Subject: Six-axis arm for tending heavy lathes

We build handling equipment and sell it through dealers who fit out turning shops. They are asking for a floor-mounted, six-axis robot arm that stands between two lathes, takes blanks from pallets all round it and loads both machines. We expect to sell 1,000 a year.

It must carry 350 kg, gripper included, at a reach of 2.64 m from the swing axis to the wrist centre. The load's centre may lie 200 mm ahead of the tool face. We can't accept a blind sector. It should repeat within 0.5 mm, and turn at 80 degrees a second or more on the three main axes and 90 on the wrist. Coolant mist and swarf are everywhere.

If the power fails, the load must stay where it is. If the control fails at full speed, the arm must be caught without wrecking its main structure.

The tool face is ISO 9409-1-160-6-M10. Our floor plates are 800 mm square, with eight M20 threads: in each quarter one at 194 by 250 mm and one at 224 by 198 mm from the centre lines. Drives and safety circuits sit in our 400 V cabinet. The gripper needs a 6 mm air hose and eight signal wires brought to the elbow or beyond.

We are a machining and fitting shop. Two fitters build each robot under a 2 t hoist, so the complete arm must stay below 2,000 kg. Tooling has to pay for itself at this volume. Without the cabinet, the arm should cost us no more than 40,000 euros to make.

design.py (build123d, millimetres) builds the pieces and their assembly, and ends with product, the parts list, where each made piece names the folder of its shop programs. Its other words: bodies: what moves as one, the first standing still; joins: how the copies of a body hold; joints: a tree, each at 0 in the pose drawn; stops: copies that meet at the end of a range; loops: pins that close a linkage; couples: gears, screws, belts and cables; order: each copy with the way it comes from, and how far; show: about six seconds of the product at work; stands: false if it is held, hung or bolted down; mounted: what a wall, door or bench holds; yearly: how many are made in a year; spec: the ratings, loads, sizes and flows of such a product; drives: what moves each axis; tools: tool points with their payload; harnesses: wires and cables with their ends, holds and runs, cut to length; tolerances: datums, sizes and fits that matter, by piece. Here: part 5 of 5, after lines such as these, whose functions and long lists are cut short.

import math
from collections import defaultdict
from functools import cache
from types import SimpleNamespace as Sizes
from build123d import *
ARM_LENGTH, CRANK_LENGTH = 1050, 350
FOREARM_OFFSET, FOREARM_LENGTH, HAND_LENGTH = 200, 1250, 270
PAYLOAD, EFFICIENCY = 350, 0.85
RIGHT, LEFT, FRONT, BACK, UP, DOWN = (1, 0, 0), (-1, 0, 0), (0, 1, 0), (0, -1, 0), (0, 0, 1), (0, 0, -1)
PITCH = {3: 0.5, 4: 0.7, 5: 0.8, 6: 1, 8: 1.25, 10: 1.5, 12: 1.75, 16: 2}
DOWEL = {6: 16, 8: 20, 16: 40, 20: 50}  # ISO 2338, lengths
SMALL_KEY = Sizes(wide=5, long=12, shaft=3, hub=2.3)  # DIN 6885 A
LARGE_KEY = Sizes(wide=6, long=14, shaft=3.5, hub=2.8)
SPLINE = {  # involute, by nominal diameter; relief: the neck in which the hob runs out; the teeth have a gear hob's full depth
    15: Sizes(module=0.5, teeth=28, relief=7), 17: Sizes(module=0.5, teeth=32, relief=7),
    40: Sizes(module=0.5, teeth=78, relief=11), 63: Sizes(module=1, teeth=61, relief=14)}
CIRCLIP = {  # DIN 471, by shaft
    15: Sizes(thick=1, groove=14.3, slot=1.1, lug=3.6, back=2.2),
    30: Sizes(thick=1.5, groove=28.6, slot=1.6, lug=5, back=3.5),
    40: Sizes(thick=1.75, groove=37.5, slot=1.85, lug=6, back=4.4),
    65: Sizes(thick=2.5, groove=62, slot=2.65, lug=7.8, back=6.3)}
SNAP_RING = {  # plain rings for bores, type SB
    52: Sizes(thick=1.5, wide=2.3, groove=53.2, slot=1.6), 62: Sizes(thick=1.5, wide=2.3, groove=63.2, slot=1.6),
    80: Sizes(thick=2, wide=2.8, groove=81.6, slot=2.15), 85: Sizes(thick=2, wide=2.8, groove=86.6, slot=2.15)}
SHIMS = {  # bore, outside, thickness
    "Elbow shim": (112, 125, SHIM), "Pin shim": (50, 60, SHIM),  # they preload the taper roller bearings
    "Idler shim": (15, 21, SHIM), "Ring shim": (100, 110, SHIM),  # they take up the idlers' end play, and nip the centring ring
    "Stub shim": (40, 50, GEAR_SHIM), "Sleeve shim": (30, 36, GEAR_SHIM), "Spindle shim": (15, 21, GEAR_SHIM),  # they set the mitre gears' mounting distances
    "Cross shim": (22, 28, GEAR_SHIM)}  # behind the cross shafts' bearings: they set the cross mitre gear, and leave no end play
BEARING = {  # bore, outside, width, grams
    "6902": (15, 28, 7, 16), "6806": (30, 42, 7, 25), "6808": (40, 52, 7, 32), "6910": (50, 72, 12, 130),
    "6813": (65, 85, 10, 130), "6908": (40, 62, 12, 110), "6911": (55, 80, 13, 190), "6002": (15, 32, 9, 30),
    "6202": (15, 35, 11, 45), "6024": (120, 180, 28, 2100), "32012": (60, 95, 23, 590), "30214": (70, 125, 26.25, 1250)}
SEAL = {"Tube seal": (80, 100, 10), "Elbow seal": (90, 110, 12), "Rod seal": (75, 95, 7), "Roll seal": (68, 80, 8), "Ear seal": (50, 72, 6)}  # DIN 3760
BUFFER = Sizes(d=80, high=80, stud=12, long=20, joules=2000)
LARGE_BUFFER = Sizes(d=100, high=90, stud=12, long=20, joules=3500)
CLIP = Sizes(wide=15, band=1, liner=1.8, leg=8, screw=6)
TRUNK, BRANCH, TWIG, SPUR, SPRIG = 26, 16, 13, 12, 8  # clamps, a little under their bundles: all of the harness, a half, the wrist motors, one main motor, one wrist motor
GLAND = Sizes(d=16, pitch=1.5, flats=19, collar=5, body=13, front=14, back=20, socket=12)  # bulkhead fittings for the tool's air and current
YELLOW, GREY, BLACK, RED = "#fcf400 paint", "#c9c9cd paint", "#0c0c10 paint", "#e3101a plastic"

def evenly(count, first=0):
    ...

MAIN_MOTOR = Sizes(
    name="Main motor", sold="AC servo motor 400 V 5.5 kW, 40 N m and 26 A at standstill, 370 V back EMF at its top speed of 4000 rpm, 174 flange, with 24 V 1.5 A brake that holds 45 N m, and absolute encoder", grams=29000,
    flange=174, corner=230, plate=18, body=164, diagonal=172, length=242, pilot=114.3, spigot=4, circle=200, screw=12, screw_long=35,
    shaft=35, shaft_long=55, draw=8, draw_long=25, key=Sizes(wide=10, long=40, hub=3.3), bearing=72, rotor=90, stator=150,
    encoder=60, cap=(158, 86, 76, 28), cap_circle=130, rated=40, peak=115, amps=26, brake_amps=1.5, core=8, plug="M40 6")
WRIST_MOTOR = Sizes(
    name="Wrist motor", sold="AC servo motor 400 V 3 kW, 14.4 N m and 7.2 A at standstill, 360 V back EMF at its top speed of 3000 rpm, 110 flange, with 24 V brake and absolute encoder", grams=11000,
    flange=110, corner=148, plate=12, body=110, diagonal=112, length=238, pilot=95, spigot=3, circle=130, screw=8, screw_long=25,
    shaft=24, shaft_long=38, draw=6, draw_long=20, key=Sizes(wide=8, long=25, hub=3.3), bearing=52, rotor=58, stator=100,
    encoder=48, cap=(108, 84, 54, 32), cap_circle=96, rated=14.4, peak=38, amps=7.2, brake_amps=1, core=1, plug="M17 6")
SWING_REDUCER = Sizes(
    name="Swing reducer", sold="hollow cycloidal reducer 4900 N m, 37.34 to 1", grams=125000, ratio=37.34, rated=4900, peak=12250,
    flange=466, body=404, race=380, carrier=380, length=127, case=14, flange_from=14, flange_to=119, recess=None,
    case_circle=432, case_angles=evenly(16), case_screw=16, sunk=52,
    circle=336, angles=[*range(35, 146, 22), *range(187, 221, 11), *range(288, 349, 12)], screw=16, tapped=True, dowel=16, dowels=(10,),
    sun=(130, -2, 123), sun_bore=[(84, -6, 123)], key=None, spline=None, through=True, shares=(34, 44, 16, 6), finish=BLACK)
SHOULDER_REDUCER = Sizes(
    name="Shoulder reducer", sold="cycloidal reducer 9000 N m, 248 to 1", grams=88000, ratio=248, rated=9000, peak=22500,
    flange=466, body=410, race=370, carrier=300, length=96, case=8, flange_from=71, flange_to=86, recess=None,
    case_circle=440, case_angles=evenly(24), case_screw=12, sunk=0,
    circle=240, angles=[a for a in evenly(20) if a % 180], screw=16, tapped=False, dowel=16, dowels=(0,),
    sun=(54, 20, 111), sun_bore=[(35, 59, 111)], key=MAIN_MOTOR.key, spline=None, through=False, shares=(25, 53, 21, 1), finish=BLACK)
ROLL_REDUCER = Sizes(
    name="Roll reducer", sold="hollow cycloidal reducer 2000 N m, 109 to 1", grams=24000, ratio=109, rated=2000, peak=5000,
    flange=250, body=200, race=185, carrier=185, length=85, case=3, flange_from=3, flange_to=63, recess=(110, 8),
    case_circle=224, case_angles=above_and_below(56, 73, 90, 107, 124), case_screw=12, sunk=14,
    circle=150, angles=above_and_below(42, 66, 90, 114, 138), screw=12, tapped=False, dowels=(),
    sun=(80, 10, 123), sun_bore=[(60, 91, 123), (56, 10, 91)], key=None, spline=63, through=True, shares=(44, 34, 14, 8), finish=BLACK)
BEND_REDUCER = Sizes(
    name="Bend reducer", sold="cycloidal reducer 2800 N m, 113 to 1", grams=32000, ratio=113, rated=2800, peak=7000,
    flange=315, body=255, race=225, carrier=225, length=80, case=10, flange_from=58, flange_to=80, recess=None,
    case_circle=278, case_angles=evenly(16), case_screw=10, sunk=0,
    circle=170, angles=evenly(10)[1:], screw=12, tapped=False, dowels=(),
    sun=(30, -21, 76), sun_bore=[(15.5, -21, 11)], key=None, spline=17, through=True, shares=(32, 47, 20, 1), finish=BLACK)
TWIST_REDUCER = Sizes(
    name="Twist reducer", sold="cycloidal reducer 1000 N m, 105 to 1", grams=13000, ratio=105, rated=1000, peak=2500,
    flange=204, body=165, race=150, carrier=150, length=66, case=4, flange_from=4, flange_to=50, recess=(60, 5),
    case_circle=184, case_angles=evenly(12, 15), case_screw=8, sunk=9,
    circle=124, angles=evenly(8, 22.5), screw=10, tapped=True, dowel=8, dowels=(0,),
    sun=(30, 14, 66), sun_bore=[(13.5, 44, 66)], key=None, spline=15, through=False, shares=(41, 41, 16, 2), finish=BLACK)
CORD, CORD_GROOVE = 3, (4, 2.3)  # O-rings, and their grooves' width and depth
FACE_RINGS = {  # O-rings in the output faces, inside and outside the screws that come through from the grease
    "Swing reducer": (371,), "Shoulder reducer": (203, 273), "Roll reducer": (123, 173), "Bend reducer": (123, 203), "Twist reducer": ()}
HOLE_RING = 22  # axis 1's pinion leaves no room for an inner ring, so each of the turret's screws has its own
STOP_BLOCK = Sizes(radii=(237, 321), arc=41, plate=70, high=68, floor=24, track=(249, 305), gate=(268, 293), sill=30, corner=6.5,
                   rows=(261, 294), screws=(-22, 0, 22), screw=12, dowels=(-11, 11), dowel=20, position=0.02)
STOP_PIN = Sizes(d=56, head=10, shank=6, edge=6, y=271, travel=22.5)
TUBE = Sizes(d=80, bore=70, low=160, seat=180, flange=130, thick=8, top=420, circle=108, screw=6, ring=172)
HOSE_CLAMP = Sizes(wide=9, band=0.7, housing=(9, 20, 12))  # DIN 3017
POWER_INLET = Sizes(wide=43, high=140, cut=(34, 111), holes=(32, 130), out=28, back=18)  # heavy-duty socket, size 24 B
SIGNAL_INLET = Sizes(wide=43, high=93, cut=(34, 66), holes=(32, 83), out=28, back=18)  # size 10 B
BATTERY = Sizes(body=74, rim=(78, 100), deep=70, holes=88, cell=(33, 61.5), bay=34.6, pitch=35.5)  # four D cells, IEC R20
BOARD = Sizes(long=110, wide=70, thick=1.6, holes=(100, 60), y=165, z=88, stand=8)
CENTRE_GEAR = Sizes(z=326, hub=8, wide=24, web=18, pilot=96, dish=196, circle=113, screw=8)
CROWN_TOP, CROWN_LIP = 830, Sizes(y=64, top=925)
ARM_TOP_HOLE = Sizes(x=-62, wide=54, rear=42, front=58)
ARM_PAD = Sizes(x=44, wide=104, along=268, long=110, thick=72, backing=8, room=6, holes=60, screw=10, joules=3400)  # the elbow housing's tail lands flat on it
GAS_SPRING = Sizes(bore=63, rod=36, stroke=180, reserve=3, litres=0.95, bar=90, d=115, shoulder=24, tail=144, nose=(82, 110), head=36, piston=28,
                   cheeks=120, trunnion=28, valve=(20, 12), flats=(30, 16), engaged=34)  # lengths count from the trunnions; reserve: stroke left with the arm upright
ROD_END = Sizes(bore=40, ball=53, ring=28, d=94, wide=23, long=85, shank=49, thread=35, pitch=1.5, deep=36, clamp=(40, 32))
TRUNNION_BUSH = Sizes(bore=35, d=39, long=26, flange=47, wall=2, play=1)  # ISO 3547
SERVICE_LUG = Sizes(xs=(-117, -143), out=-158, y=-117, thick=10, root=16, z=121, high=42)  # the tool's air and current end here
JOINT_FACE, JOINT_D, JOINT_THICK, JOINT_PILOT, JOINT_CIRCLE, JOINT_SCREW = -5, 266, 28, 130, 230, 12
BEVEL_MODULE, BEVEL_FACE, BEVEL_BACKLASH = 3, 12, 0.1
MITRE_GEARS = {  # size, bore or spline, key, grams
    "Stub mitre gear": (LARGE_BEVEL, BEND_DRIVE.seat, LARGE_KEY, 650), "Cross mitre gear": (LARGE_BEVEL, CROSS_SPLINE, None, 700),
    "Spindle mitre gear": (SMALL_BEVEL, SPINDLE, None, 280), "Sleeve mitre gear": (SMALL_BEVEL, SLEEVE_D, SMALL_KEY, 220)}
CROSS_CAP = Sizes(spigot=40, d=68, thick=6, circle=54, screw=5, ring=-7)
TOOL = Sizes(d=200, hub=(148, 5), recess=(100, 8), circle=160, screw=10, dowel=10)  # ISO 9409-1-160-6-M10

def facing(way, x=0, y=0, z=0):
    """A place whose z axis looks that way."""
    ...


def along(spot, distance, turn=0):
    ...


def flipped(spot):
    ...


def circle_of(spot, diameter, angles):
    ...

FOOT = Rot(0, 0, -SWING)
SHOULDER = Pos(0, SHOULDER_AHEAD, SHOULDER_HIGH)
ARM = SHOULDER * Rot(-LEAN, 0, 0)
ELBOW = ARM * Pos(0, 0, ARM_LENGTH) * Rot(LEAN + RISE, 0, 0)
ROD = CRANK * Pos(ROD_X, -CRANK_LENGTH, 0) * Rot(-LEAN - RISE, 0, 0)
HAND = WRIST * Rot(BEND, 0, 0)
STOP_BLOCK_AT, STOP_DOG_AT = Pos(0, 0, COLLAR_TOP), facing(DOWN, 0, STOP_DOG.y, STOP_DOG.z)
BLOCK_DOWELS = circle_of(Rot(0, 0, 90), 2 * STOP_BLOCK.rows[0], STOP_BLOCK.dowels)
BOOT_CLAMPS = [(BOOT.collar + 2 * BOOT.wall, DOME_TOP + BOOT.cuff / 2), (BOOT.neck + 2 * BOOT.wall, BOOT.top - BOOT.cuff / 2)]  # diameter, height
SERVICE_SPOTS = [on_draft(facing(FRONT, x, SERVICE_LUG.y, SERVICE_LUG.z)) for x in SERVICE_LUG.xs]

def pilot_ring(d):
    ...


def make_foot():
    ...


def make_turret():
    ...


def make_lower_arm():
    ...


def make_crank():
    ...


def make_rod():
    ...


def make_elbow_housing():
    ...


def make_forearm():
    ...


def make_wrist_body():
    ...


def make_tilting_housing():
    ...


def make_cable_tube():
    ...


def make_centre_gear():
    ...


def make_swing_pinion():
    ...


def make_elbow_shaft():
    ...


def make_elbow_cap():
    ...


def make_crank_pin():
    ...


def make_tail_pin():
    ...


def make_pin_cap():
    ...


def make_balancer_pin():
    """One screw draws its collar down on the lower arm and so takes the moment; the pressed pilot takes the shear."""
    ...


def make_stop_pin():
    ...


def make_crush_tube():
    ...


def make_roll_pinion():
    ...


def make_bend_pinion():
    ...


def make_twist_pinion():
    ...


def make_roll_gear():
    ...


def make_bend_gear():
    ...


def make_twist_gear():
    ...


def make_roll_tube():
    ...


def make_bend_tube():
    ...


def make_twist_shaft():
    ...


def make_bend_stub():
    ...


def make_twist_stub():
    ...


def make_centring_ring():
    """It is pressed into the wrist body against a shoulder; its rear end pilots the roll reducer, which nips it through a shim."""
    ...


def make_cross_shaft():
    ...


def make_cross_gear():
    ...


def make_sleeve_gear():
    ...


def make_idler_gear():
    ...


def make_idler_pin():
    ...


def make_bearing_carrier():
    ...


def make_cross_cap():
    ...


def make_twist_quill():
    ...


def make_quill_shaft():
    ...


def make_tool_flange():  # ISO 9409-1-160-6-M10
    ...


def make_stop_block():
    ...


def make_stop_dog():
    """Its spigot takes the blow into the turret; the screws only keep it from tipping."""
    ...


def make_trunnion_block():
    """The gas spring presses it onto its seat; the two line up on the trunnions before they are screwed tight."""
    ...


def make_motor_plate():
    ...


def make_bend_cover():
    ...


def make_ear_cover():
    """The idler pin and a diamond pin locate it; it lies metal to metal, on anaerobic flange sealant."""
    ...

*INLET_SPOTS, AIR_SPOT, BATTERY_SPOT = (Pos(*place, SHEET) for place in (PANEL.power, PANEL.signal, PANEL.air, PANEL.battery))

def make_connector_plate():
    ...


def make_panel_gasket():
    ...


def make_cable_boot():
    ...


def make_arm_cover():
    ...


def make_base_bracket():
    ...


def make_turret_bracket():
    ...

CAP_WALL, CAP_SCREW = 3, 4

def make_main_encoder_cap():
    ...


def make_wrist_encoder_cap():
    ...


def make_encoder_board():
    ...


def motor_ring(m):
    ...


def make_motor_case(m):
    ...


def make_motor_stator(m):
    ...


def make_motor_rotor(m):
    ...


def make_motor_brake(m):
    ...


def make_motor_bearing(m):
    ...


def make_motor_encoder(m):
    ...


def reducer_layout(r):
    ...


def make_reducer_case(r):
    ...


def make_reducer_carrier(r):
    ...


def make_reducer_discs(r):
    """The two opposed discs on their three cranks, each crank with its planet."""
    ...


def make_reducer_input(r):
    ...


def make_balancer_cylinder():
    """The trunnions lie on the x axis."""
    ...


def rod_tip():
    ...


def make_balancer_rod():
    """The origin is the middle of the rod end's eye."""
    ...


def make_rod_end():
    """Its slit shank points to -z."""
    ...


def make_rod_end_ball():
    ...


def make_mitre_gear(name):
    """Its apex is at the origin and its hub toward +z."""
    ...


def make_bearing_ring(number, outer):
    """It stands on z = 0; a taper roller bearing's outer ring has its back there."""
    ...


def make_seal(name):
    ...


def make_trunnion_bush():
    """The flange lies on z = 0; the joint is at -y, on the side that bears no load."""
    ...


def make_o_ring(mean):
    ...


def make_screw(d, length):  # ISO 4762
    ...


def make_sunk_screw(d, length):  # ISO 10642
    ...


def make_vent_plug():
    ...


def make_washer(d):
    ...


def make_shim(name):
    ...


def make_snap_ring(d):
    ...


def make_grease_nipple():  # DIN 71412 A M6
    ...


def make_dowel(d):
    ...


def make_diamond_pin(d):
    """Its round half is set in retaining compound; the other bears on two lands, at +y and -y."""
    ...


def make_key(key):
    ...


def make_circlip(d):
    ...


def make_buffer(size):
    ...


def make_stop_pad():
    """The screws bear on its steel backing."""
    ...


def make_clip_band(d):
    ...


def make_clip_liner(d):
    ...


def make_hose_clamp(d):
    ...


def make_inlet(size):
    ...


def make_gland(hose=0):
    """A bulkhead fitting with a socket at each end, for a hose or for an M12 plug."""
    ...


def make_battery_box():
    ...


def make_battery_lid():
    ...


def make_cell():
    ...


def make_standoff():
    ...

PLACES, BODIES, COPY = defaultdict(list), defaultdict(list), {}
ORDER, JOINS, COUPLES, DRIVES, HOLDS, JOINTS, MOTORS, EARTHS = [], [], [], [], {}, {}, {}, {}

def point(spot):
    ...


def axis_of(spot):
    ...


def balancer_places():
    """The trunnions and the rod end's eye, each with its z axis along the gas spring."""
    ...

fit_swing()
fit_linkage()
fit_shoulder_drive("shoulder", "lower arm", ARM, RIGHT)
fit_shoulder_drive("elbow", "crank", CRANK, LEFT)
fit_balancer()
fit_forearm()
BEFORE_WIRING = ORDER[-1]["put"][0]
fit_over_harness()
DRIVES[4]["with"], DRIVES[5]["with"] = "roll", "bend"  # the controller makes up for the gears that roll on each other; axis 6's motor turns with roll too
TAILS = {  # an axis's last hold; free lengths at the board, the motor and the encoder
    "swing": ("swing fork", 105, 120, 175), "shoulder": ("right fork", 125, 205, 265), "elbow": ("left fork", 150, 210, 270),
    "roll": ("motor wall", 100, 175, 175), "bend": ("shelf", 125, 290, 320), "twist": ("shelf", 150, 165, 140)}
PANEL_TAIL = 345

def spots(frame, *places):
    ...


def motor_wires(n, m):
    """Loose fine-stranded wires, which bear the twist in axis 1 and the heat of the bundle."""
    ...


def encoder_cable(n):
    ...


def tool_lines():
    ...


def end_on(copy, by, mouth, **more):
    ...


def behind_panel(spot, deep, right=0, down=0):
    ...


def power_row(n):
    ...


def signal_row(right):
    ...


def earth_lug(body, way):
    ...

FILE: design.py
def arm_harness():
    ends, runs, wires = {}, [], []
    for n, (joint, (clamp, to_board, to_motor, to_encoder)) in enumerate(TAILS.items(), 1):
        motor, tag = MOTORS[joint], f"sleeve marked {n}"
        over_tail = spots(ELBOW, (20, -232, 118)) * (joint == "bend")
        ends[f"inlet{n}"] = power_row(n)
        ends[f"board{n}"] = {"board": "Encoder board-1", "ref": f"J{n + 1}", "keyed": tag}
        for name, plug, mouth in zip(("motor", "encoder"), (motor.kind.plug, "M12 8"), motor.sockets):
            ends[f"{name}{n}"] = end_on(motor.case, plug, mouth, keyed=tag)
        runs += [{"via": [f"inlet{n}", PANEL_TAIL, "panel fork"], "cover": "ties"}, [f"board{n}", to_board, "signal fork"],
                 {"via": [clamp, to_motor, *over_tail, f"motor{n}"], "cover": "sleeve"}, [clamp, to_encoder, *over_tail, f"encoder{n}"]]
        wires += motor_wires(n, motor.kind)
    air, tool = (flipped(along(ELBOW * spot, -GLAND.back)) for spot in SERVICE_SPOTS)
    ends |= {"earth": power_row(0), "foot lug": earth_lug("foot", LEFT), "arm lug": earth_lug("lower arm", BACK),
             "air inlet": end_on("Air union-2", "fitting", behind_panel(AIR_SPOT, GLAND.back)), "air": end_on("Air union-1", "fitting", air),
             "tool inlet": signal_row(-10), "tool": end_on("Tool socket-1", "M12 8", tool, keyed="sleeve marked T")}
    wires += [["PE", "earth.1", "foot lug.1", "8 mm2 PTFE flex 600 V green-yellow", 0], ["PE", "earth.2", "arm lug.1", "2.5 mm2 PTFE flex 600 V green-yellow", 0]]
    runs += [["earth", PANEL_TAIL, "panel fork"], ["air inlet", 375, "panel fork"], ["tool inlet", 365, "panel fork"], ["foot lug", 300, *spots(FOOT, (-110, 190, 115)), "panel fork"],
             ["lower post", 270, *spots(ARM, (55, -20, 490)), "arm lug"],
             ["tail", 240, *spots(ELBOW, (-65, -205, 15), (-108, -195, 80)), "air"], ["tail", 270, *spots(ELBOW, (-65, -220, 15), (-130, -230, 80)), "tool"]]
    forks = {"panel fork": FOOT * Plane((-135, -20, 70), z_dir=(1, -2, -1)).location, "signal fork": FOOT * facing(BACK, -75, 70, 100),
             "swing fork": Plane((-12, 165, 770), z_dir=(0, -4, 1)).location,
             "right fork": Plane((320, 670, 850), z_dir=(2, 0, 1)).location, "left fork": Plane((-320, 670, 880), z_dir=(-1, 0, 1)).location}
    runs += [{"via": ["panel fork", 218, *spots(FOOT, (-70, -55, 30)), "foot"], "cover": "ties"},  # this bow lets the plate be laid before the foot
             {"via": ["signal fork", 240, *spots(FOOT, (-85, -10, 70), (-45, -15, 30)), "foot"], "cover": "ties"},
             ["foot", 585, [0, 0, TUBE.top], "mast"]]  # unbound and straight along axis 1, so that each wire twists by itself, 310 degrees a metre
    sleeved = [
        ["mast", 220, [0, 50, 715], "bracket"],
        ["bracket", 305, [-15, 280, 690], "swing fork"], ["bracket", 335, [-8, 350, 545], "web"],
        ["web", 465, [10, 560, 715], [25, 680, 740], "right apron"], ["right apron", 245, "right fork"],
        ["web", 465, [-10, 560, 715], [-25, 680, 740], "left apron"], ["left apron", 265, "left fork"],
        ["bracket", 345, [2, 270, 560], [28, 350, 545], "shoulder"],
        ["shoulder", 700, *spots(SHOULDER, (48, 0, 0)), "lower post"],  # bends through axis 2
        ["lower post", 276, "upper post"],
        ["upper post", 585, *spots(ARM, (ARM_TOP_HOLE.x + 10, 30, CROWN_TOP)), *spots(ELBOW, (-15, 10, -85), (-20, -42, -52), (-22, -62, 0)), "tail"],  # bows under the elbow shaft, and lies straight behind its waist when the crank folds
        ["tail", 140, *spots(ELBOW, (-50, -210, 18)), "shelf"],
        ["shelf", 290, *spots(ELBOW, (-115, -228, 135), (-152, -222, 200), (-128, -200, 250)), "motor wall"]]
    return {"name": "Arm", "after": BEFORE_WIRING, "ends": ends, "wires": wires, "cables": [encoder_cable(n) for n in range(1, 7)] + tool_lines(),
            "runs": runs + [{"via": via, "cover": "yellow sleeve"} for via in sleeved],
            "holds": HOLDS | {name: {"at": point(spot), "along": axis_of(spot)} for name, spot in forks.items()}}


def panel_harnesses():
    signals = [("+5V", "red", 1.2), ("GND", "blue", 1.2), ("SCREEN", "black", 0)] + [(f"SD{n}{pole}", colour, 0.02) for n in range(1, 7) for pole, colour in zip("+-", ("green", "yellow"))]
    return [
        {"name": "Signals", "after": BEFORE_WIRING, "runs": [{"via": ["inlet", 240, *spots(FOOT, (-25, 250, 125), (-85, 225, 115), (-60, 205, 90)), "board"], "cover": "twisted"}],
         "ends": {"inlet": signal_row(8), "board": {"board": "Encoder board-1", "ref": "J1"}},
         "wires": [[net, f"inlet.{pin}", f"board.{pin}", f"AWG22 {colour}", amps] for pin, (net, colour, amps) in enumerate(signals, 1)]},
        {"name": "Battery", "after": BEFORE_WIRING, "runs": [["box", 260, *spots(FOOT, (70, 160, 70), (40, 150, 32), (-15, 185, 34)), "board"]],
         "ends": {"box": end_on("Battery box-1", "lead", behind_panel(BATTERY_SPOT, BATTERY.deep)), "board": {"board": "Encoder board-1", "ref": "BT1"}},
         "wires": [["CELLS", "box.1", "board.1", "AWG24 red", 0.01], ["GND", "box.2", "board.2", "AWG24 black", 0.01]]}]


HARNESSES = [arm_harness(), *panel_harnesses()]

# ================================================================ the list of pieces
IRON, GEAR_STEEL, PIN_STEEL = "ductile iron", "case-hardening steel 16MnCr5", "alloy steel 42CrMo4"  # the last is bought quenched and tempered
STEEL, ALUMINIUM, SHEET_STEEL, PLATE_STEEL = "steel C45", "aluminium 6061-T6", "steel DC01", "structural steel S355"
MADE = [  # material, finish, pieces
    ("cast iron", GREY, ["Foot"]),
    (IRON, YELLOW, ["Turret", "Lower arm", "Crank", "Rod", "Elbow housing", "Forearm", "Wrist body", "Tilting housing"]),
    (GEAR_STEEL, "ground steel", ["Centre gear", "Swing pinion", "Roll pinion", "Bend pinion", "Twist pinion", "Roll gear", "Bend gear", "Twist gear",
                                  "Cross gear", "Sleeve gear", "Idler gear"]),
    (PIN_STEEL, "ground steel", ["Elbow shaft", "Crank pin", "Twist shaft", "Bend stub", "Twist stub", "Cross shaft", "Quill shaft", "Idler pin"]),
    (PIN_STEEL, "blackened steel", ["Tail pin", "Balancer pin", "Tool flange", "Stop pin"]),
    (STEEL, "blackened steel", ["Stop dog", "Trunnion block"]),
    (PLATE_STEEL, "blackened steel", ["Stop block", "Crush tube"]),
    (STEEL, "steel", ["Cable tube", "Roll tube", "Bend tube", "Centring ring", "Bearing carrier"]),
    (STEEL, YELLOW, ["Pin cap", "Cross cap"]),
    (STEEL, BLACK, ["Elbow cap"]),
    (ALUMINIUM, YELLOW, ["Motor plate", "Bend cover", "Ear cover"]),
    (ALUMINIUM, "aluminium", ["Twist quill"]),
    (PLATE_STEEL, GREY, ["Connector plate", "Base bracket"]),
    (PLATE_STEEL, YELLOW, ["Turret bracket"]),
    (SHEET_STEEL, YELLOW, ["Arm cover"]),
    ("ABS", RED, ["Main encoder cap", "Wrist encoder cap"]),
    ("rubber NBR", "#fcf400 rubber", ["Cable boot"]),
    ("rubber NBR", "black rubber", ["Panel gasket"]),
    ("FR4", "green plastic", ["Encoder board"])]
PIECES = {name: {"folder": name.lower().replace(" ", "_"), "material": material, "finish": finish} for material, finish, names in MADE for name in names}
O_RINGS = {"Tube O-ring": pilot_ring(TUBE.d), "Cross cap O-ring": pilot_ring(CROSS_CAP.spigot), "Forearm O-ring": JOINT_PILOT + CORD,
           "Hole O-ring": HOLE_RING, **{f"Face O-ring {mean - CORD}": mean for rings in FACE_RINGS.values() for mean in rings}}  # mean diameters


def buy(name, sold, material, finish, grams, **more):
    PIECES[name] = {"bought": sold, "material": material, "finish": finish, "grams": round(grams, 1), **{word: v for word, v in more.items() if v}}


def threads(spots, d, depth, male=False, pitch=None):
    return [{"male": male, "d": d, "pitch": pitch or PITCH[d], "from": point(s), "to": point(along(s, -depth))} for s in spots]


def buy_motor(m):
    buy(f"{m.name} case", m.sold, "aluminium", BLACK, 0.22 * m.grams, threads=threads(circle_of(facing(DOWN, z=-m.length), m.cap_circle, evenly(4)), CAP_SCREW, 9))
    buy(f"{m.name} stator", m.sold, "steel and copper", "copper", 0.36 * m.grams)
    buy(f"{m.name} rotor", m.sold, "steel", "steel", 0.28 * m.grams, threads=threads([Pos(0, 0, m.shaft_long)], m.draw, 2.5 * m.draw))
    buy(f"{m.name} brake", m.sold, "steel", "blackened steel", 0.1 * m.grams)
    buy(f"{m.name} bearing", m.sold, "bearing steel", "ground steel", 0.015 * m.grams)
    buy(f"{m.name} encoder", m.sold, "aluminium", "aluminium", 0.01 * m.grams)
    PIECES[f"{m.name} O-ring"] = {"bought": f"ORING {motor_ring(m) - CORD:g}x{CORD}"}


def buy_reducer(r):
    output = threads(circle_of(Pos(), r.circle, r.angles), r.screw, 2 * r.screw)
    hub = threads(circle_of(Pos(0, 0, -r.sun[1]), CENTRE_GEAR.circle, evenly(6)), CENTRE_GEAR.screw, 2 * CENTRE_GEAR.screw)
    case, carrier, discs, gear = (r.grams * share / 100 for share in r.shares)
    buy(f"{r.name} case", r.sold, "steel", r.finish, case)
    buy(f"{r.name} carrier", r.sold, "steel", "blackened steel", carrier, threads=r.tapped and output)
    buy(f"{r.name} discs", r.sold, "bearing steel", "ground steel", discs)
    buy(f"{r.name} input", r.sold, "steel", "ground steel", gear, threads=r is SWING_REDUCER and hub)
    PIECES[f"{r.name} O-ring"] = {"bought": f"ORING {reducer_layout(r).case_ring - CORD:g}x{CORD}"}


def buy_balancer():
    g, e, b = GAS_SPRING, ROD_END, TRUNNION_BUSH
    newtons = round(g.bar / 10 * math.pi * (g.bore ** 2 - g.rod ** 2) / 4, -2)
    sold = (f"nitrogen gas traction spring, robot balancer {g.bore}/{g.rod}, stroke {g.stroke}, {g.litres} L of gas filled to {g.bar} bar, "
            f"pulls {newtons:g} N closed, with hardened trunnions, filling valve and vent filter")
    buy("Balancer cylinder", sold, "steel", YELLOW, 9500)
    buy("Balancer rod", sold, "steel", "chrome", 3300, threads=threads([Pos(0, 0, rod_tip())], e.thread, g.engaged + 4, male=True, pitch=e.pitch))
    sold = f"hydraulic rod end {e.bore}, M{e.thread} x {e.pitch} with clamp screws, sealed maintenance-free spherical plain bearing GE{e.bore}, 250 kN static"
    buy("Rod end", sold, "steel", YELLOW, 1800, threads=threads([facing(DOWN, z=-e.long)], e.thread, e.deep, pitch=e.pitch))
    buy("Rod end ball", sold, "bearing steel", "chrome", 170)
    buy("Trunnion bush", f"flanged composite bush {b.bore} x {b.d} x {b.long}, flange {b.flange}", "mild steel strip with sintered bronze and PTFE lining", "tin-plated steel", 53)

def buy_standard_parts():
    for number, (d, big, wide, grams) in BEARING.items():
        kind, share = ("single-row tapered roller", 0.33) if len(number) == 5 else ("sealed 2RS deep groove ball", 0.66)
        sold = f"{kind} bearing {number}, {d} x {big} x {wide}"
        buy(f"Bearing {number} outer ring", sold, "bearing steel", "ground steel", share * grams)
        buy(f"Bearing {number} inner ring", sold, "bearing steel", "ground steel", (1 - share) * grams)
    for name, (d, big, wide) in SEAL.items():
        buy(name, f"rotary shaft seal {d} x {big} x {wide}, type A, nbr", "rubber", "black rubber", (big ** 2 - d ** 2) * wide / 600)
    for name, (size, d, key, grams) in MITRE_GEARS.items():
        hub = f"bore {d} with keyway" if key else f"involute splined bore {d} x {SPLINE[d].teeth} x {SPLINE[d].module}"
        buy(name, f"hardened and ground mitre gear of a matched pair, module {BEVEL_MODULE}, {size.teeth} teeth, {hub}", GEAR_STEEL, "ground steel", grams)
    for d, c in CIRCLIP.items():
        buy(f"Circlip {d}", f"shaft circlip DIN 471 {d} x {c.thick}, groove {c.groove} x {c.slot}", "spring steel", "blackened steel", d * c.back * c.thick / 50, flexible=True)
    for key in (SMALL_KEY, LARGE_KEY):
        buy(f"Key {key.wide}x{key.long}", f"parallel key DIN6885 A {key.wide} x {key.wide} x {key.long}, quenched and tempered", PIN_STEEL, "bright steel", key.wide ** 2 * key.long / 140)
    for d in (TRUNK, BRANCH, TWIG, SPUR, SPRIG):
        sold = f"rubber-lined cable clamp DIN 3016, {d} x {CLIP.wide}, for M{CLIP.screw}"
        buy(f"P-clip {d} band", sold, "zinc steel", "zinc steel", 4 + 0.4 * d)
        buy(f"P-clip {d} liner", sold, "rubber", "black rubber", 0.14 * d)
    for d, _ in BOOT_CLAMPS:
        buy(f"Hose clamp {d}", f"worm-drive hose clip DIN 3017 A, band {HOSE_CLAMP.wide}, closed to {d}", "stainless steel 304", "stainless steel", 10 + 0.16 * d)
    for name in PLACES:
        kind, _, size = name.rpartition(" ")
        if kind in ("Screw", "Sunk screw"):
            PIECES[name] = {"bought": f"{'ISO4762' if kind == 'Screw' else 'ISO10642'} {size}", "finish": "blackened steel"}
    for d, ring in SNAP_RING.items():
        buy(f"Snap ring {d}", f"snap ring for bores, plain circlip SB {d} x {ring.thick}", "spring steel", "blackened steel", d * ring.wide * ring.thick / 42, flexible=True)
    for name, (d, big, thick) in SHIMS.items():
        buy(name, f"bearing shim ring {d} x {big} x {thick}, picked to suit", "spring steel", "bright steel", (big ** 2 - d ** 2) * thick / 162)
    for name, mean in O_RINGS.items():
        PIECES[name] = {"bought": f"ORING {mean - CORD:g}x{CORD}"}
    for name, d in (("Washer", 12), ("Washer 10", 10)):
        PIECES[name] = {"bought": f"ISO7089 M{d}", "finish": "blackened steel"}
    PIECES["Dowel 20"] = {"bought": f"ISO2338 20x{DOWEL[20]}"}
    for d, grams in ((6, 3), (8, 7), (16, 53)):
        buy(f"Diamond pin {d}", f"diamond locating pin {d} x {DOWEL[d]}, straight, hardened and ground, shank g6", "steel", "ground steel", grams)
    buy("Vent plug", "sealing screw M6 x 8, socket head with captive nbr ring", "steel", "zinc steel", 4.3, threads=threads([Pos()], 6, 8, male=True))
    pad = ARM_PAD
    buy("Stop pad", f"solid polyurethane stop pad {pad.wide} x {pad.long} x {pad.thick}, 95 Shore A, {pad.joules} J, on a steel backing", "polyurethane rubber", "#fcf400 plastic", 1540)
    buy("Grease nipple", "straight cone grease nipple DIN 71412 AM6", "zinc steel", "zinc steel", 3.1, threads=threads([Pos()], 6, 5.5, male=True))
    for name, b in (("Buffer", BUFFER), ("Rear buffer", LARGE_BUFFER), ("Fold buffer", LARGE_BUFFER)):
        buy(name, f"solid polyurethane stop buffer {b.d} x {b.high}, 95 Shore A, {b.joules} J, on a steel disc with M{b.stud} stud", "polyurethane rubber", "#fcf400 plastic",
            130 + b.d ** 2 * b.high / 1060, threads=threads([Pos()], b.stud, b.long, male=True))
    buy("Standoff", "brass board spacer M3 x 8 with stud", "brass", "brass", 1.8,
        threads=threads([Pos()], 3, 6, male=True) + threads([Pos(0, 0, BOARD.stand)], 3, 6))
    buy("Power inlet", "heavy-duty bulkhead socket with flange gasket, IP65, size 24 B, earthed frame with six crimp modules: three of 4 x 40 A 690 V, two of 8 x 16 A 400 V, one of 12 x 10 A", "aluminium", GREY, 480)
    for name, sold in (("Air union", "push-in bulkhead union for 6 mm hose"), ("Tool socket", "M12 panel feed-through, 8 poles, 30 V 2 A")):
        buy(name, f"{sold}, M{GLAND.d} x {GLAND.pitch}", "brass", "nickel brass", 30, threads=threads([Pos()], GLAND.d, SERVICE_LUG.thick, male=True, pitch=GLAND.pitch))
    buy("Signal inlet", "heavy-duty bulkhead socket with flange gasket, IP65, size 10 B, 42 crimp sockets, 250 V 10 A", "aluminium", GREY, 210)
    buy("Battery box", "panel battery holder for four D cells in series, with leads and rim gasket, IP65", "ABS", "black plastic", 120, threads=threads([Pos(0, 0, 2)], 4, 11))
    buy("Battery lid", "lid with contacts and seal for the four-cell panel battery holder", "ABS", "black plastic", 25)
    buy("Cell", "alkaline cell LR20 1.5 V", "steel", "steel", 140)


buy_motor(MAIN_MOTOR)
buy_motor(WRIST_MOTOR)
for unit in (SWING_REDUCER, SHOULDER_REDUCER, ROLL_REDUCER, BEND_REDUCER, TWIST_REDUCER):
    buy_reducer(unit)
buy_balancer()
buy_standard_parts()


def copies(name, piece):
    return [place * piece for place in PLACES[name]]


if __name__ == "__main__":
    assembly = Compound(children=[
        *copies("Foot", make_foot()),  # Foot
        *copies("Turret", make_turret()),  # Turret
        *copies("Lower arm", make_lower_arm()),  # Lower arm
        *copies("Crank", make_crank()),  # Crank
        *copies("Rod", make_rod()),  # Rod
        *copies("Elbow housing", make_elbow_housing()),  # Elbow housing
        *copies("Forearm", make_forearm()),  # Forearm
        *copies("Wrist body", make_wrist_body()),  # Wrist body
        *copies("Tilting housing", make_tilting_housing()),  # Tilting housing
        *copies("Centre gear", make_centre_gear()),  # Centre gear
        *copies("Swing pinion", make_swing_pinion()),  # Swing pinion
        *copies("Roll pinion", make_roll_pinion()),  # Roll pinion
        *copies("Bend pinion", make_bend_pinion()),  # Bend pinion
        *copies("Twist pinion", make_twist_pinion()),  # Twist pinion
        *copies("Roll gear", make_roll_gear()),  # Roll gear
        *copies("Bend gear", make_bend_gear()),  # Bend gear
        *copies("Twist gear", make_twist_gear()),  # Twist gear
        *copies("Cross gear", make_cross_gear()),  # Cross gear
        *copies("Sleeve gear", make_sleeve_gear()),  # Sleeve gear
        *copies("Idler gear", make_idler_gear()),  # Idler gear
        *copies("Elbow shaft", make_elbow_shaft()),  # Elbow shaft
        *copies("Crank pin", make_crank_pin()),  # Crank pin
        *copies("Twist shaft", make_twist_shaft()),  # Twist shaft
        *copies("Bend stub", make_bend_stub()),  # Bend stub
        *copies("Twist stub", make_twist_stub()),  # Twist stub
        *copies("Cross shaft", make_cross_shaft()),  # Cross shaft
        *copies("Quill shaft", make_quill_shaft()),  # Quill shaft
        *copies("Idler pin", make_idler_pin()),  # Idler pin
        *copies("Tail pin", make_tail_pin()),  # Tail pin
        *copies("Balancer pin", make_balancer_pin()),  # Balancer pin
        *copies("Trunnion block", make_trunnion_block()),  # Trunnion block
        *copies("Tool flange", make_tool_flange()),  # Tool flange
        *copies("Stop pin", make_stop_pin()),  # Stop pin
        *copies("Crush tube", make_crush_tube()),  # Crush tube
        *copies("Stop block", make_stop_block()),  # Stop block
        *copies("Stop dog", make_stop_dog()),  # Stop dog
        *copies("Cable tube", make_cable_tube()),  # Cable tube
        *copies("Roll tube", make_roll_tube()),  # Roll tube
        *copies("Bend tube", make_bend_tube()),  # Bend tube
        *copies("Centring ring", make_centring_ring()),  # Centring ring
        *copies("Bearing carrier", make_bearing_carrier()),  # Bearing carrier
        *copies("Pin cap", make_pin_cap()),  # Pin cap
        *copies("Cross cap", make_cross_cap()),  # Cross cap
        *copies("Elbow cap", make_elbow_cap()),  # Elbow cap
        *copies("Motor plate", make_motor_plate()),  # Motor plate
        *copies("Bend cover", make_bend_cover()),  # Bend cover
        *copies("Ear cover", make_ear_cover()),  # Ear cover
        *copies("Twist quill", make_twist_quill()),  # Twist quill
        *copies("Connector plate", make_connector_plate()),  # Connector plate
        *copies("Base bracket", make_base_bracket()),  # Base bracket
        *copies("Turret bracket", make_turret_bracket()),  # Turret bracket
        *copies("Arm cover", make_arm_cover()),  # Arm cover
        *copies("Panel gasket", make_panel_gasket()),  # Panel gasket
        *copies("Cable boot", make_cable_boot()),  # Cable boot
        *copies("Main encoder cap", make_main_encoder_cap()),  # Main encoder cap
        *copies("Wrist encoder cap", make_wrist_encoder_cap()),  # Wrist encoder cap
        *copies("Encoder board", make_encoder_board()),  # Encoder board
        *copies("Main motor case", make_motor_case(MAIN_MOTOR)),  # Main motor case
        *copies("Main motor stator", make_motor_stator(MAIN_MOTOR)),  # Main motor stator
        *copies("Main motor rotor", make_motor_rotor(MAIN_MOTOR)),  # Main motor rotor
        *copies("Main motor brake", make_motor_brake(MAIN_MOTOR)),  # Main motor brake
        *copies("Main motor bearing", make_motor_bearing(MAIN_MOTOR)),  # Main motor bearing
        *copies("Main motor encoder", make_motor_encoder(MAIN_MOTOR)),  # Main motor encoder
        *copies("Main motor O-ring", make_o_ring(motor_ring(MAIN_MOTOR))),  # Main motor O-ring
        *copies("Wrist motor case", make_motor_case(WRIST_MOTOR)),  # Wrist motor case
        *copies("Wrist motor stator", make_motor_stator(WRIST_MOTOR)),  # Wrist motor stator
        *copies("Wrist motor rotor", make_motor_rotor(WRIST_MOTOR)),  # Wrist motor rotor
        *copies("Wrist motor brake", make_motor_brake(WRIST_MOTOR)),  # Wrist motor brake
        *copies("Wrist motor bearing", make_motor_bearing(WRIST_MOTOR)),  # Wrist motor bearing
        *copies("Wrist motor encoder", make_motor_encoder(WRIST_MOTOR)),  # Wrist motor encoder
        *copies("Wrist motor O-ring", make_o_ring(motor_ring(WRIST_MOTOR))),  # Wrist motor O-ring
        *copies("Swing reducer case", make_reducer_case(SWING_REDUCER)),  # Swing reducer case
        *copies("Swing reducer carrier", make_reducer_carrier(SWING_REDUCER)),  # Swing reducer carrier
        *copies("Swing reducer discs", make_reducer_discs(SWING_REDUCER)),  # Swing reducer discs
        *copies("Swing reducer input", make_reducer_input(SWING_REDUCER)),  # Swing reducer input
        *copies("Swing reducer O-ring", make_o_ring(reducer_layout(SWING_REDUCER).case_ring)),  # Swing reducer O-ring
        *copies("Shoulder reducer case", make_reducer_case(SHOULDER_REDUCER)),  # Shoulder reducer case
        *copies("Shoulder reducer carrier", make_reducer_carrier(SHOULDER_REDUCER)),  # Shoulder reducer carrier
        *copies("Shoulder reducer discs", make_reducer_discs(SHOULDER_REDUCER)),  # Shoulder reducer discs
        *copies("Shoulder reducer input", make_reducer_input(SHOULDER_REDUCER)),  # Shoulder reducer input
        *copies("Shoulder reducer O-ring", make_o_ring(reducer_layout(SHOULDER_REDUCER).case_ring)),  # Shoulder reducer O-ring
        *copies("Roll reducer case", make_reducer_case(ROLL_REDUCER)),  # Roll reducer case
        *copies("Roll reducer carrier", make_reducer_carrier(ROLL_REDUCER)),  # Roll reducer carrier
        *copies("Roll reducer discs", make_reducer_discs(ROLL_REDUCER)),  # Roll reducer discs
        *copies("Roll reducer input", make_reducer_input(ROLL_REDUCER)),  # Roll reducer input
        *copies("Roll reducer O-ring", make_o_ring(reducer_layout(ROLL_REDUCER).case_ring)),  # Roll reducer O-ring
        *copies("Bend reducer case", make_reducer_case(BEND_REDUCER)),  # Bend reducer case
        *copies("Bend reducer carrier", make_reducer_carrier(BEND_REDUCER)),  # Bend reducer carrier
        *copies("Bend reducer discs", make_reducer_discs(BEND_REDUCER)),  # Bend reducer discs
        *copies("Bend reducer input", make_reducer_input(BEND_REDUCER)),  # Bend reducer input
        *copies("Bend reducer O-ring", make_o_ring(reducer_layout(BEND_REDUCER).case_ring)),  # Bend reducer O-ring
        *copies("Twist reducer case", make_reducer_case(TWIST_REDUCER)),  # Twist reducer case
        *copies("Twist reducer carrier", make_reducer_carrier(TWIST_REDUCER)),  # Twist reducer carrier
        *copies("Twist reducer discs", make_reducer_discs(TWIST_REDUCER)),  # Twist reducer discs
        *copies("Twist reducer input", make_reducer_input(TWIST_REDUCER)),  # Twist reducer input
        *copies("Twist reducer O-ring", make_o_ring(reducer_layout(TWIST_REDUCER).case_ring)),  # Twist reducer O-ring
        *copies("Balancer cylinder", make_balancer_cylinder()),  # Balancer cylinder
        *copies("Balancer rod", make_balancer_rod()),  # Balancer rod
        *copies("Rod end", make_rod_end()),  # Rod end
        *copies("Rod end ball", make_rod_end_ball()),  # Rod end ball
        *copies("Trunnion bush", make_trunnion_bush()),  # Trunnion bush
        *copies("Bearing 6902 outer ring", make_bearing_ring("6902", outer=True)),  # Bearing 6902 outer ring
        *copies("Bearing 6902 inner ring", make_bearing_ring("6902", outer=False)),  # Bearing 6902 inner ring
        *copies("Bearing 6806 outer ring", make_bearing_ring("6806", outer=True)),  # Bearing 6806 outer ring
        *copies("Bearing 6806 inner ring", make_bearing_ring("6806", outer=False)),  # Bearing 6806 inner ring
        *copies("Bearing 6808 outer ring", make_bearing_ring("6808", outer=True)),  # Bearing 6808 outer ring
        *copies("Bearing 6808 inner ring", make_bearing_ring("6808", outer=False)),  # Bearing 6808 inner ring
        *copies("Bearing 6910 outer ring", make_bearing_ring("6910", outer=True)),  # Bearing 6910 outer ring
        *copies("Bearing 6910 inner ring", make_bearing_ring("6910", outer=False)),  # Bearing 6910 inner ring
        *copies("Bearing 6813 outer ring", make_bearing_ring("6813", outer=True)),  # Bearing 6813 outer ring
        *copies("Bearing 6813 inner ring", make_bearing_ring("6813", outer=False)),  # Bearing 6813 inner ring
        *copies("Bearing 6908 outer ring", make_bearing_ring("6908", outer=True)),  # Bearing 6908 outer ring
        *copies("Bearing 6908 inner ring", make_bearing_ring("6908", outer=False)),  # Bearing 6908 inner ring
        *copies("Bearing 6911 outer ring", make_bearing_ring("6911", outer=True)),  # Bearing 6911 outer ring
        *copies("Bearing 6911 inner ring", make_bearing_ring("6911", outer=False)),  # Bearing 6911 inner ring
        *copies("Bearing 6002 outer ring", make_bearing_ring("6002", outer=True)),  # Bearing 6002 outer ring
        *copies("Bearing 6002 inner ring", make_bearing_ring("6002", outer=False)),  # Bearing 6002 inner ring
        *copies("Bearing 6202 outer ring", make_bearing_ring("6202", outer=True)),  # Bearing 6202 outer ring
        *copies("Bearing 6202 inner ring", make_bearing_ring("6202", outer=False)),  # Bearing 6202 inner ring
        *copies("Bearing 6024 outer ring", make_bearing_ring("6024", outer=True)),  # Bearing 6024 outer ring
        *copies("Bearing 6024 inner ring", make_bearing_ring("6024", outer=False)),  # Bearing 6024 inner ring
        *copies("Bearing 32012 outer ring", make_bearing_ring("32012", outer=True)),  # Bearing 32012 outer ring
        *copies("Bearing 32012 inner ring", make_bearing_ring("32012", outer=False)),  # Bearing 32012 inner ring
        *copies("Bearing 30214 outer ring", make_bearing_ring("30214", outer=True)),  # Bearing 30214 outer ring
        *copies("Bearing 30214 inner ring", make_bearing_ring("30214", outer=False)),  # Bearing 30214 inner ring
        *copies("Tube seal", make_seal("Tube seal")),  # Tube seal
        *copies("Elbow seal", make_seal("Elbow seal")),  # Elbow seal
        *copies("Rod seal", make_seal("Rod seal")),  # Rod seal
        *copies("Roll seal", make_seal("Roll seal")),  # Roll seal
        *copies("Ear seal", make_seal("Ear seal")),  # Ear seal
        *copies("Stub mitre gear", make_mitre_gear("Stub mitre gear")),  # Stub mitre gear
        *copies("Cross mitre gear", make_mitre_gear("Cross mitre gear")),  # Cross mitre gear
        *copies("Spindle mitre gear", make_mitre_gear("Spindle mitre gear")),  # Spindle mitre gear
        *copies("Sleeve mitre gear", make_mitre_gear("Sleeve mitre gear")),  # Sleeve mitre gear
        *copies("Circlip 15", make_circlip(15)),  # Circlip 15
        *copies("Circlip 30", make_circlip(30)),  # Circlip 30
        *copies("Circlip 40", make_circlip(40)),  # Circlip 40
        *copies("Circlip 65", make_circlip(65)),  # Circlip 65
        *copies("Key 5x12", make_key(SMALL_KEY)),  # Key 5x12
        *copies("Key 6x14", make_key(LARGE_KEY)),  # Key 6x14
        *copies("P-clip 26 band", make_clip_band(TRUNK)),  # P-clip 26 band
        *copies("P-clip 26 liner", make_clip_liner(TRUNK)),  # P-clip 26 liner
        *copies("P-clip 16 band", make_clip_band(BRANCH)),  # P-clip 16 band
        *copies("P-clip 16 liner", make_clip_liner(BRANCH)),  # P-clip 16 liner
        *copies("P-clip 13 band", make_clip_band(TWIG)),  # P-clip 13 band
        *copies("P-clip 13 liner", make_clip_liner(TWIG)),  # P-clip 13 liner
        *copies("P-clip 12 band", make_clip_band(SPUR)),  # P-clip 12 band
        *copies("P-clip 12 liner", make_clip_liner(SPUR)),  # P-clip 12 liner
        *copies("P-clip 8 band", make_clip_band(SPRIG)),  # P-clip 8 band
        *copies("P-clip 8 liner", make_clip_liner(SPRIG)),  # P-clip 8 liner
        *copies("Snap ring 52", make_snap_ring(52)),  # Snap ring 52
        *copies("Snap ring 62", make_snap_ring(62)),  # Snap ring 62
        *copies("Snap ring 80", make_snap_ring(80)),  # Snap ring 80
        *copies("Snap ring 85", make_snap_ring(85)),  # Snap ring 85
        *copies("Elbow shim", make_shim("Elbow shim")),  # Elbow shim
        *copies("Pin shim", make_shim("Pin shim")),  # Pin shim
        *copies("Idler shim", make_shim("Idler shim")),  # Idler shim
        *copies("Ring shim", make_shim("Ring shim")),  # Ring shim
        *copies("Stub shim", make_shim("Stub shim")),  # Stub shim
        *copies("Sleeve shim", make_shim("Sleeve shim")),  # Sleeve shim
        *copies("Spindle shim", make_shim("Spindle shim")),  # Spindle shim
        *copies("Cross shim", make_shim("Cross shim")),  # Cross shim
        *copies("Tube O-ring", make_o_ring(O_RINGS["Tube O-ring"])),  # Tube O-ring
        *copies("Cross cap O-ring", make_o_ring(O_RINGS["Cross cap O-ring"])),  # Cross cap O-ring
        *copies("Forearm O-ring", make_o_ring(O_RINGS["Forearm O-ring"])),  # Forearm O-ring
        *copies("Face O-ring 368", make_o_ring(O_RINGS["Face O-ring 368"])),  # Face O-ring 368
        *copies("Face O-ring 120", make_o_ring(O_RINGS["Face O-ring 120"])),  # Face O-ring 120
        *copies("Face O-ring 170", make_o_ring(O_RINGS["Face O-ring 170"])),  # Face O-ring 170
        *copies("Face O-ring 200", make_o_ring(O_RINGS["Face O-ring 200"])),  # Face O-ring 200
        *copies("Face O-ring 270", make_o_ring(O_RINGS["Face O-ring 270"])),  # Face O-ring 270
        *copies("Hole O-ring", make_o_ring(O_RINGS["Hole O-ring"])),  # Hole O-ring
        *copies("Washer", make_washer(12)),  # Washer
        *copies("Washer 10", make_washer(10)),  # Washer 10
        *copies("Diamond pin 6", make_diamond_pin(6)),  # Diamond pin 6
        *copies("Diamond pin 8", make_diamond_pin(8)),  # Diamond pin 8
        *copies("Diamond pin 16", make_diamond_pin(16)),  # Diamond pin 16
        *copies("Dowel 20", make_dowel(20)),  # Dowel 20
        *copies("Vent plug", make_vent_plug()),  # Vent plug
        *copies("Stop pad", make_stop_pad()),  # Stop pad
        *copies("Grease nipple", make_grease_nipple()),  # Grease nipple
        *copies("Buffer", make_buffer(BUFFER)),  # Buffer
        *copies("Fold buffer", make_buffer(LARGE_BUFFER)),  # Fold buffer
        *copies("Rear buffer", make_buffer(LARGE_BUFFER)),  # Rear buffer
        *copies("Standoff", make_standoff()),  # Standoff
        *copies("Hose clamp 110", make_hose_clamp(110)),  # Hose clamp 110
        *copies("Hose clamp 33", make_hose_clamp(33)),  # Hose clamp 33
        *copies("Power inlet", make_inlet(POWER_INLET)),  # Power inlet
        *copies("Signal inlet", make_inlet(SIGNAL_INLET)),  # Signal inlet
        *copies("Air union", make_gland(hose=6)),  # Air union
        *copies("Tool socket", make_gland()),  # Tool socket
        *copies("Battery box", make_battery_box()),  # Battery box
        *copies("Battery lid", make_battery_lid()),  # Battery lid
        *copies("Cell", make_cell()),  # Cell
        *copies("Screw M3x6", make_screw(3, 6)),  # Screw M3x6
        *copies("Screw M4x8", make_screw(4, 8)),  # Screw M4x8
        *copies("Screw M4x10", make_screw(4, 10)),  # Screw M4x10
        *copies("Screw M4x12", make_screw(4, 12)),  # Screw M4x12
        *copies("Screw M5x16", make_screw(5, 16)),  # Screw M5x16
        *copies("Screw M5x20", make_screw(5, 20)),  # Screw M5x20
        *copies("Screw M6x10", make_screw(6, 10)),  # Screw M6x10
        *copies("Screw M6x12", make_screw(6, 12)),  # Screw M6x12
        *copies("Screw M6x16", make_screw(6, 16)),  # Screw M6x16
        *copies("Screw M6x20", make_screw(6, 20)),  # Screw M6x20
        *copies("Screw M8x20", make_screw(8, 20)),  # Screw M8x20
        *copies("Screw M8x25", make_screw(8, 25)),  # Screw M8x25
        *copies("Screw M8x30", make_screw(8, 30)),  # Screw M8x30
        *copies("Screw M8x55", make_screw(8, 55)),  # Screw M8x55
        *copies("Screw M10x25", make_screw(10, 25)),  # Screw M10x25
        *copies("Screw M10x35", make_screw(10, 35)),  # Screw M10x35
        *copies("Screw M10x50", make_screw(10, 50)),  # Screw M10x50
        *copies("Screw M12x30", make_screw(12, 30)),  # Screw M12x30
        *copies("Screw M12x35", make_screw(12, 35)),  # Screw M12x35
        *copies("Screw M12x50", make_screw(12, 50)),  # Screw M12x50
        *copies("Screw M12x70", make_screw(12, 70)),  # Screw M12x70
        *copies("Screw M12x90", make_screw(12, 90)),  # Screw M12x90
        *copies("Screw M16x65", make_screw(16, 65)),  # Screw M16x65
        *copies("Screw M16x80", make_screw(16, 80)),  # Screw M16x80
        *copies("Screw M16x100", make_screw(16, 100)),  # Screw M16x100
        *copies("Sunk screw M4x8", make_sunk_screw(4, 8)),  # Sunk screw M4x8
        *copies("Sunk screw M5x16", make_sunk_screw(5, 16)),  # Sunk screw M5x16
        *copies("Sunk screw M12x30", make_sunk_screw(12, 30)),  # Sunk screw M12x30
    ])

product = {
    "name": "Six-axis machine tending robot arm",
    "yearly": 1000,
    "pieces": PIECES,
    "bodies": dict(BODIES),
    "joins": JOINS,
    "tolerances": {  # both of the stop block's dowels take the blow, so both are round, and their holes' places are held close
        piece: {"features": [{"at": point(seat * s), "d": STOP_BLOCK.dowel, "size": "H7", "position": STOP_BLOCK.position} for s in BLOCK_DOWELS]}
        for piece, seat in (("Stop block", Pos(0, 0, 10)), ("Foot", along(STOP_BLOCK_AT, -10)))},
    "joints": list(JOINTS.values()),
    "loops": [{"between": ["rod", "forearm"], "at": point(along(ROD, ARM_LENGTH)), "axis": list(RIGHT)},
              {"between": ["balancer rod", "lower arm"], "type": "ball", "at": point(balancer_places()[1]), "axis": list(RIGHT)}],
    "couples": COUPLES,
    "stops": [{"joint": "stop pin", "at": side * STOP_PIN.travel, "between": [f"Stop pin-{n}", "Stop block-1"]} for n, side in ((1, -1), (2, 1))],
    "drives": DRIVES,
    "tools": [{"on": "Tool flange-1", "at": point(HAND * Pos(0, HAND_LENGTH)), "payload_kg": PAYLOAD}],
    "order": ORDER,
    "harnesses": HARNESSES,
    "show": [
        {"move": {"swing": 45, "shoulder": -10, "elbow": -25, "roll": 0, "bend": 36, "twist": -90}, "seconds": 0.8},
        {"move": {"swing": 45, "shoulder": 15, "elbow": -20, "roll": 90, "bend": -75, "twist": -180}, "seconds": 1.2},
        {"move": {"swing": 0, "shoulder": -35, "elbow": 0, "roll": 0, "bend": -60, "twist": 0}, "seconds": 1.3},
        {"move": {"swing": -55, "shoulder": 15, "elbow": -20, "roll": -90, "bend": -75, "twist": 180}, "seconds": 1.4},
        {"move": {"swing": 0, "shoulder": 0, "elbow": 0, "roll": 0, "bend": 0, "twist": 0}, "seconds": 1.3}],
    "stands": False,
    "mounted": ["Foot-1"],
    "spec": {"grams": 1720000, "mates": [["Tool flange-1", f"PCD {TOOL.circle}"]],
             "loads": [{"on": "Tool flange-1", "newtons": round(9.81 * PAYLOAD), "way": list(DOWN), "at": point(HAND * Pos(0, HAND_LENGTH))}]},
}
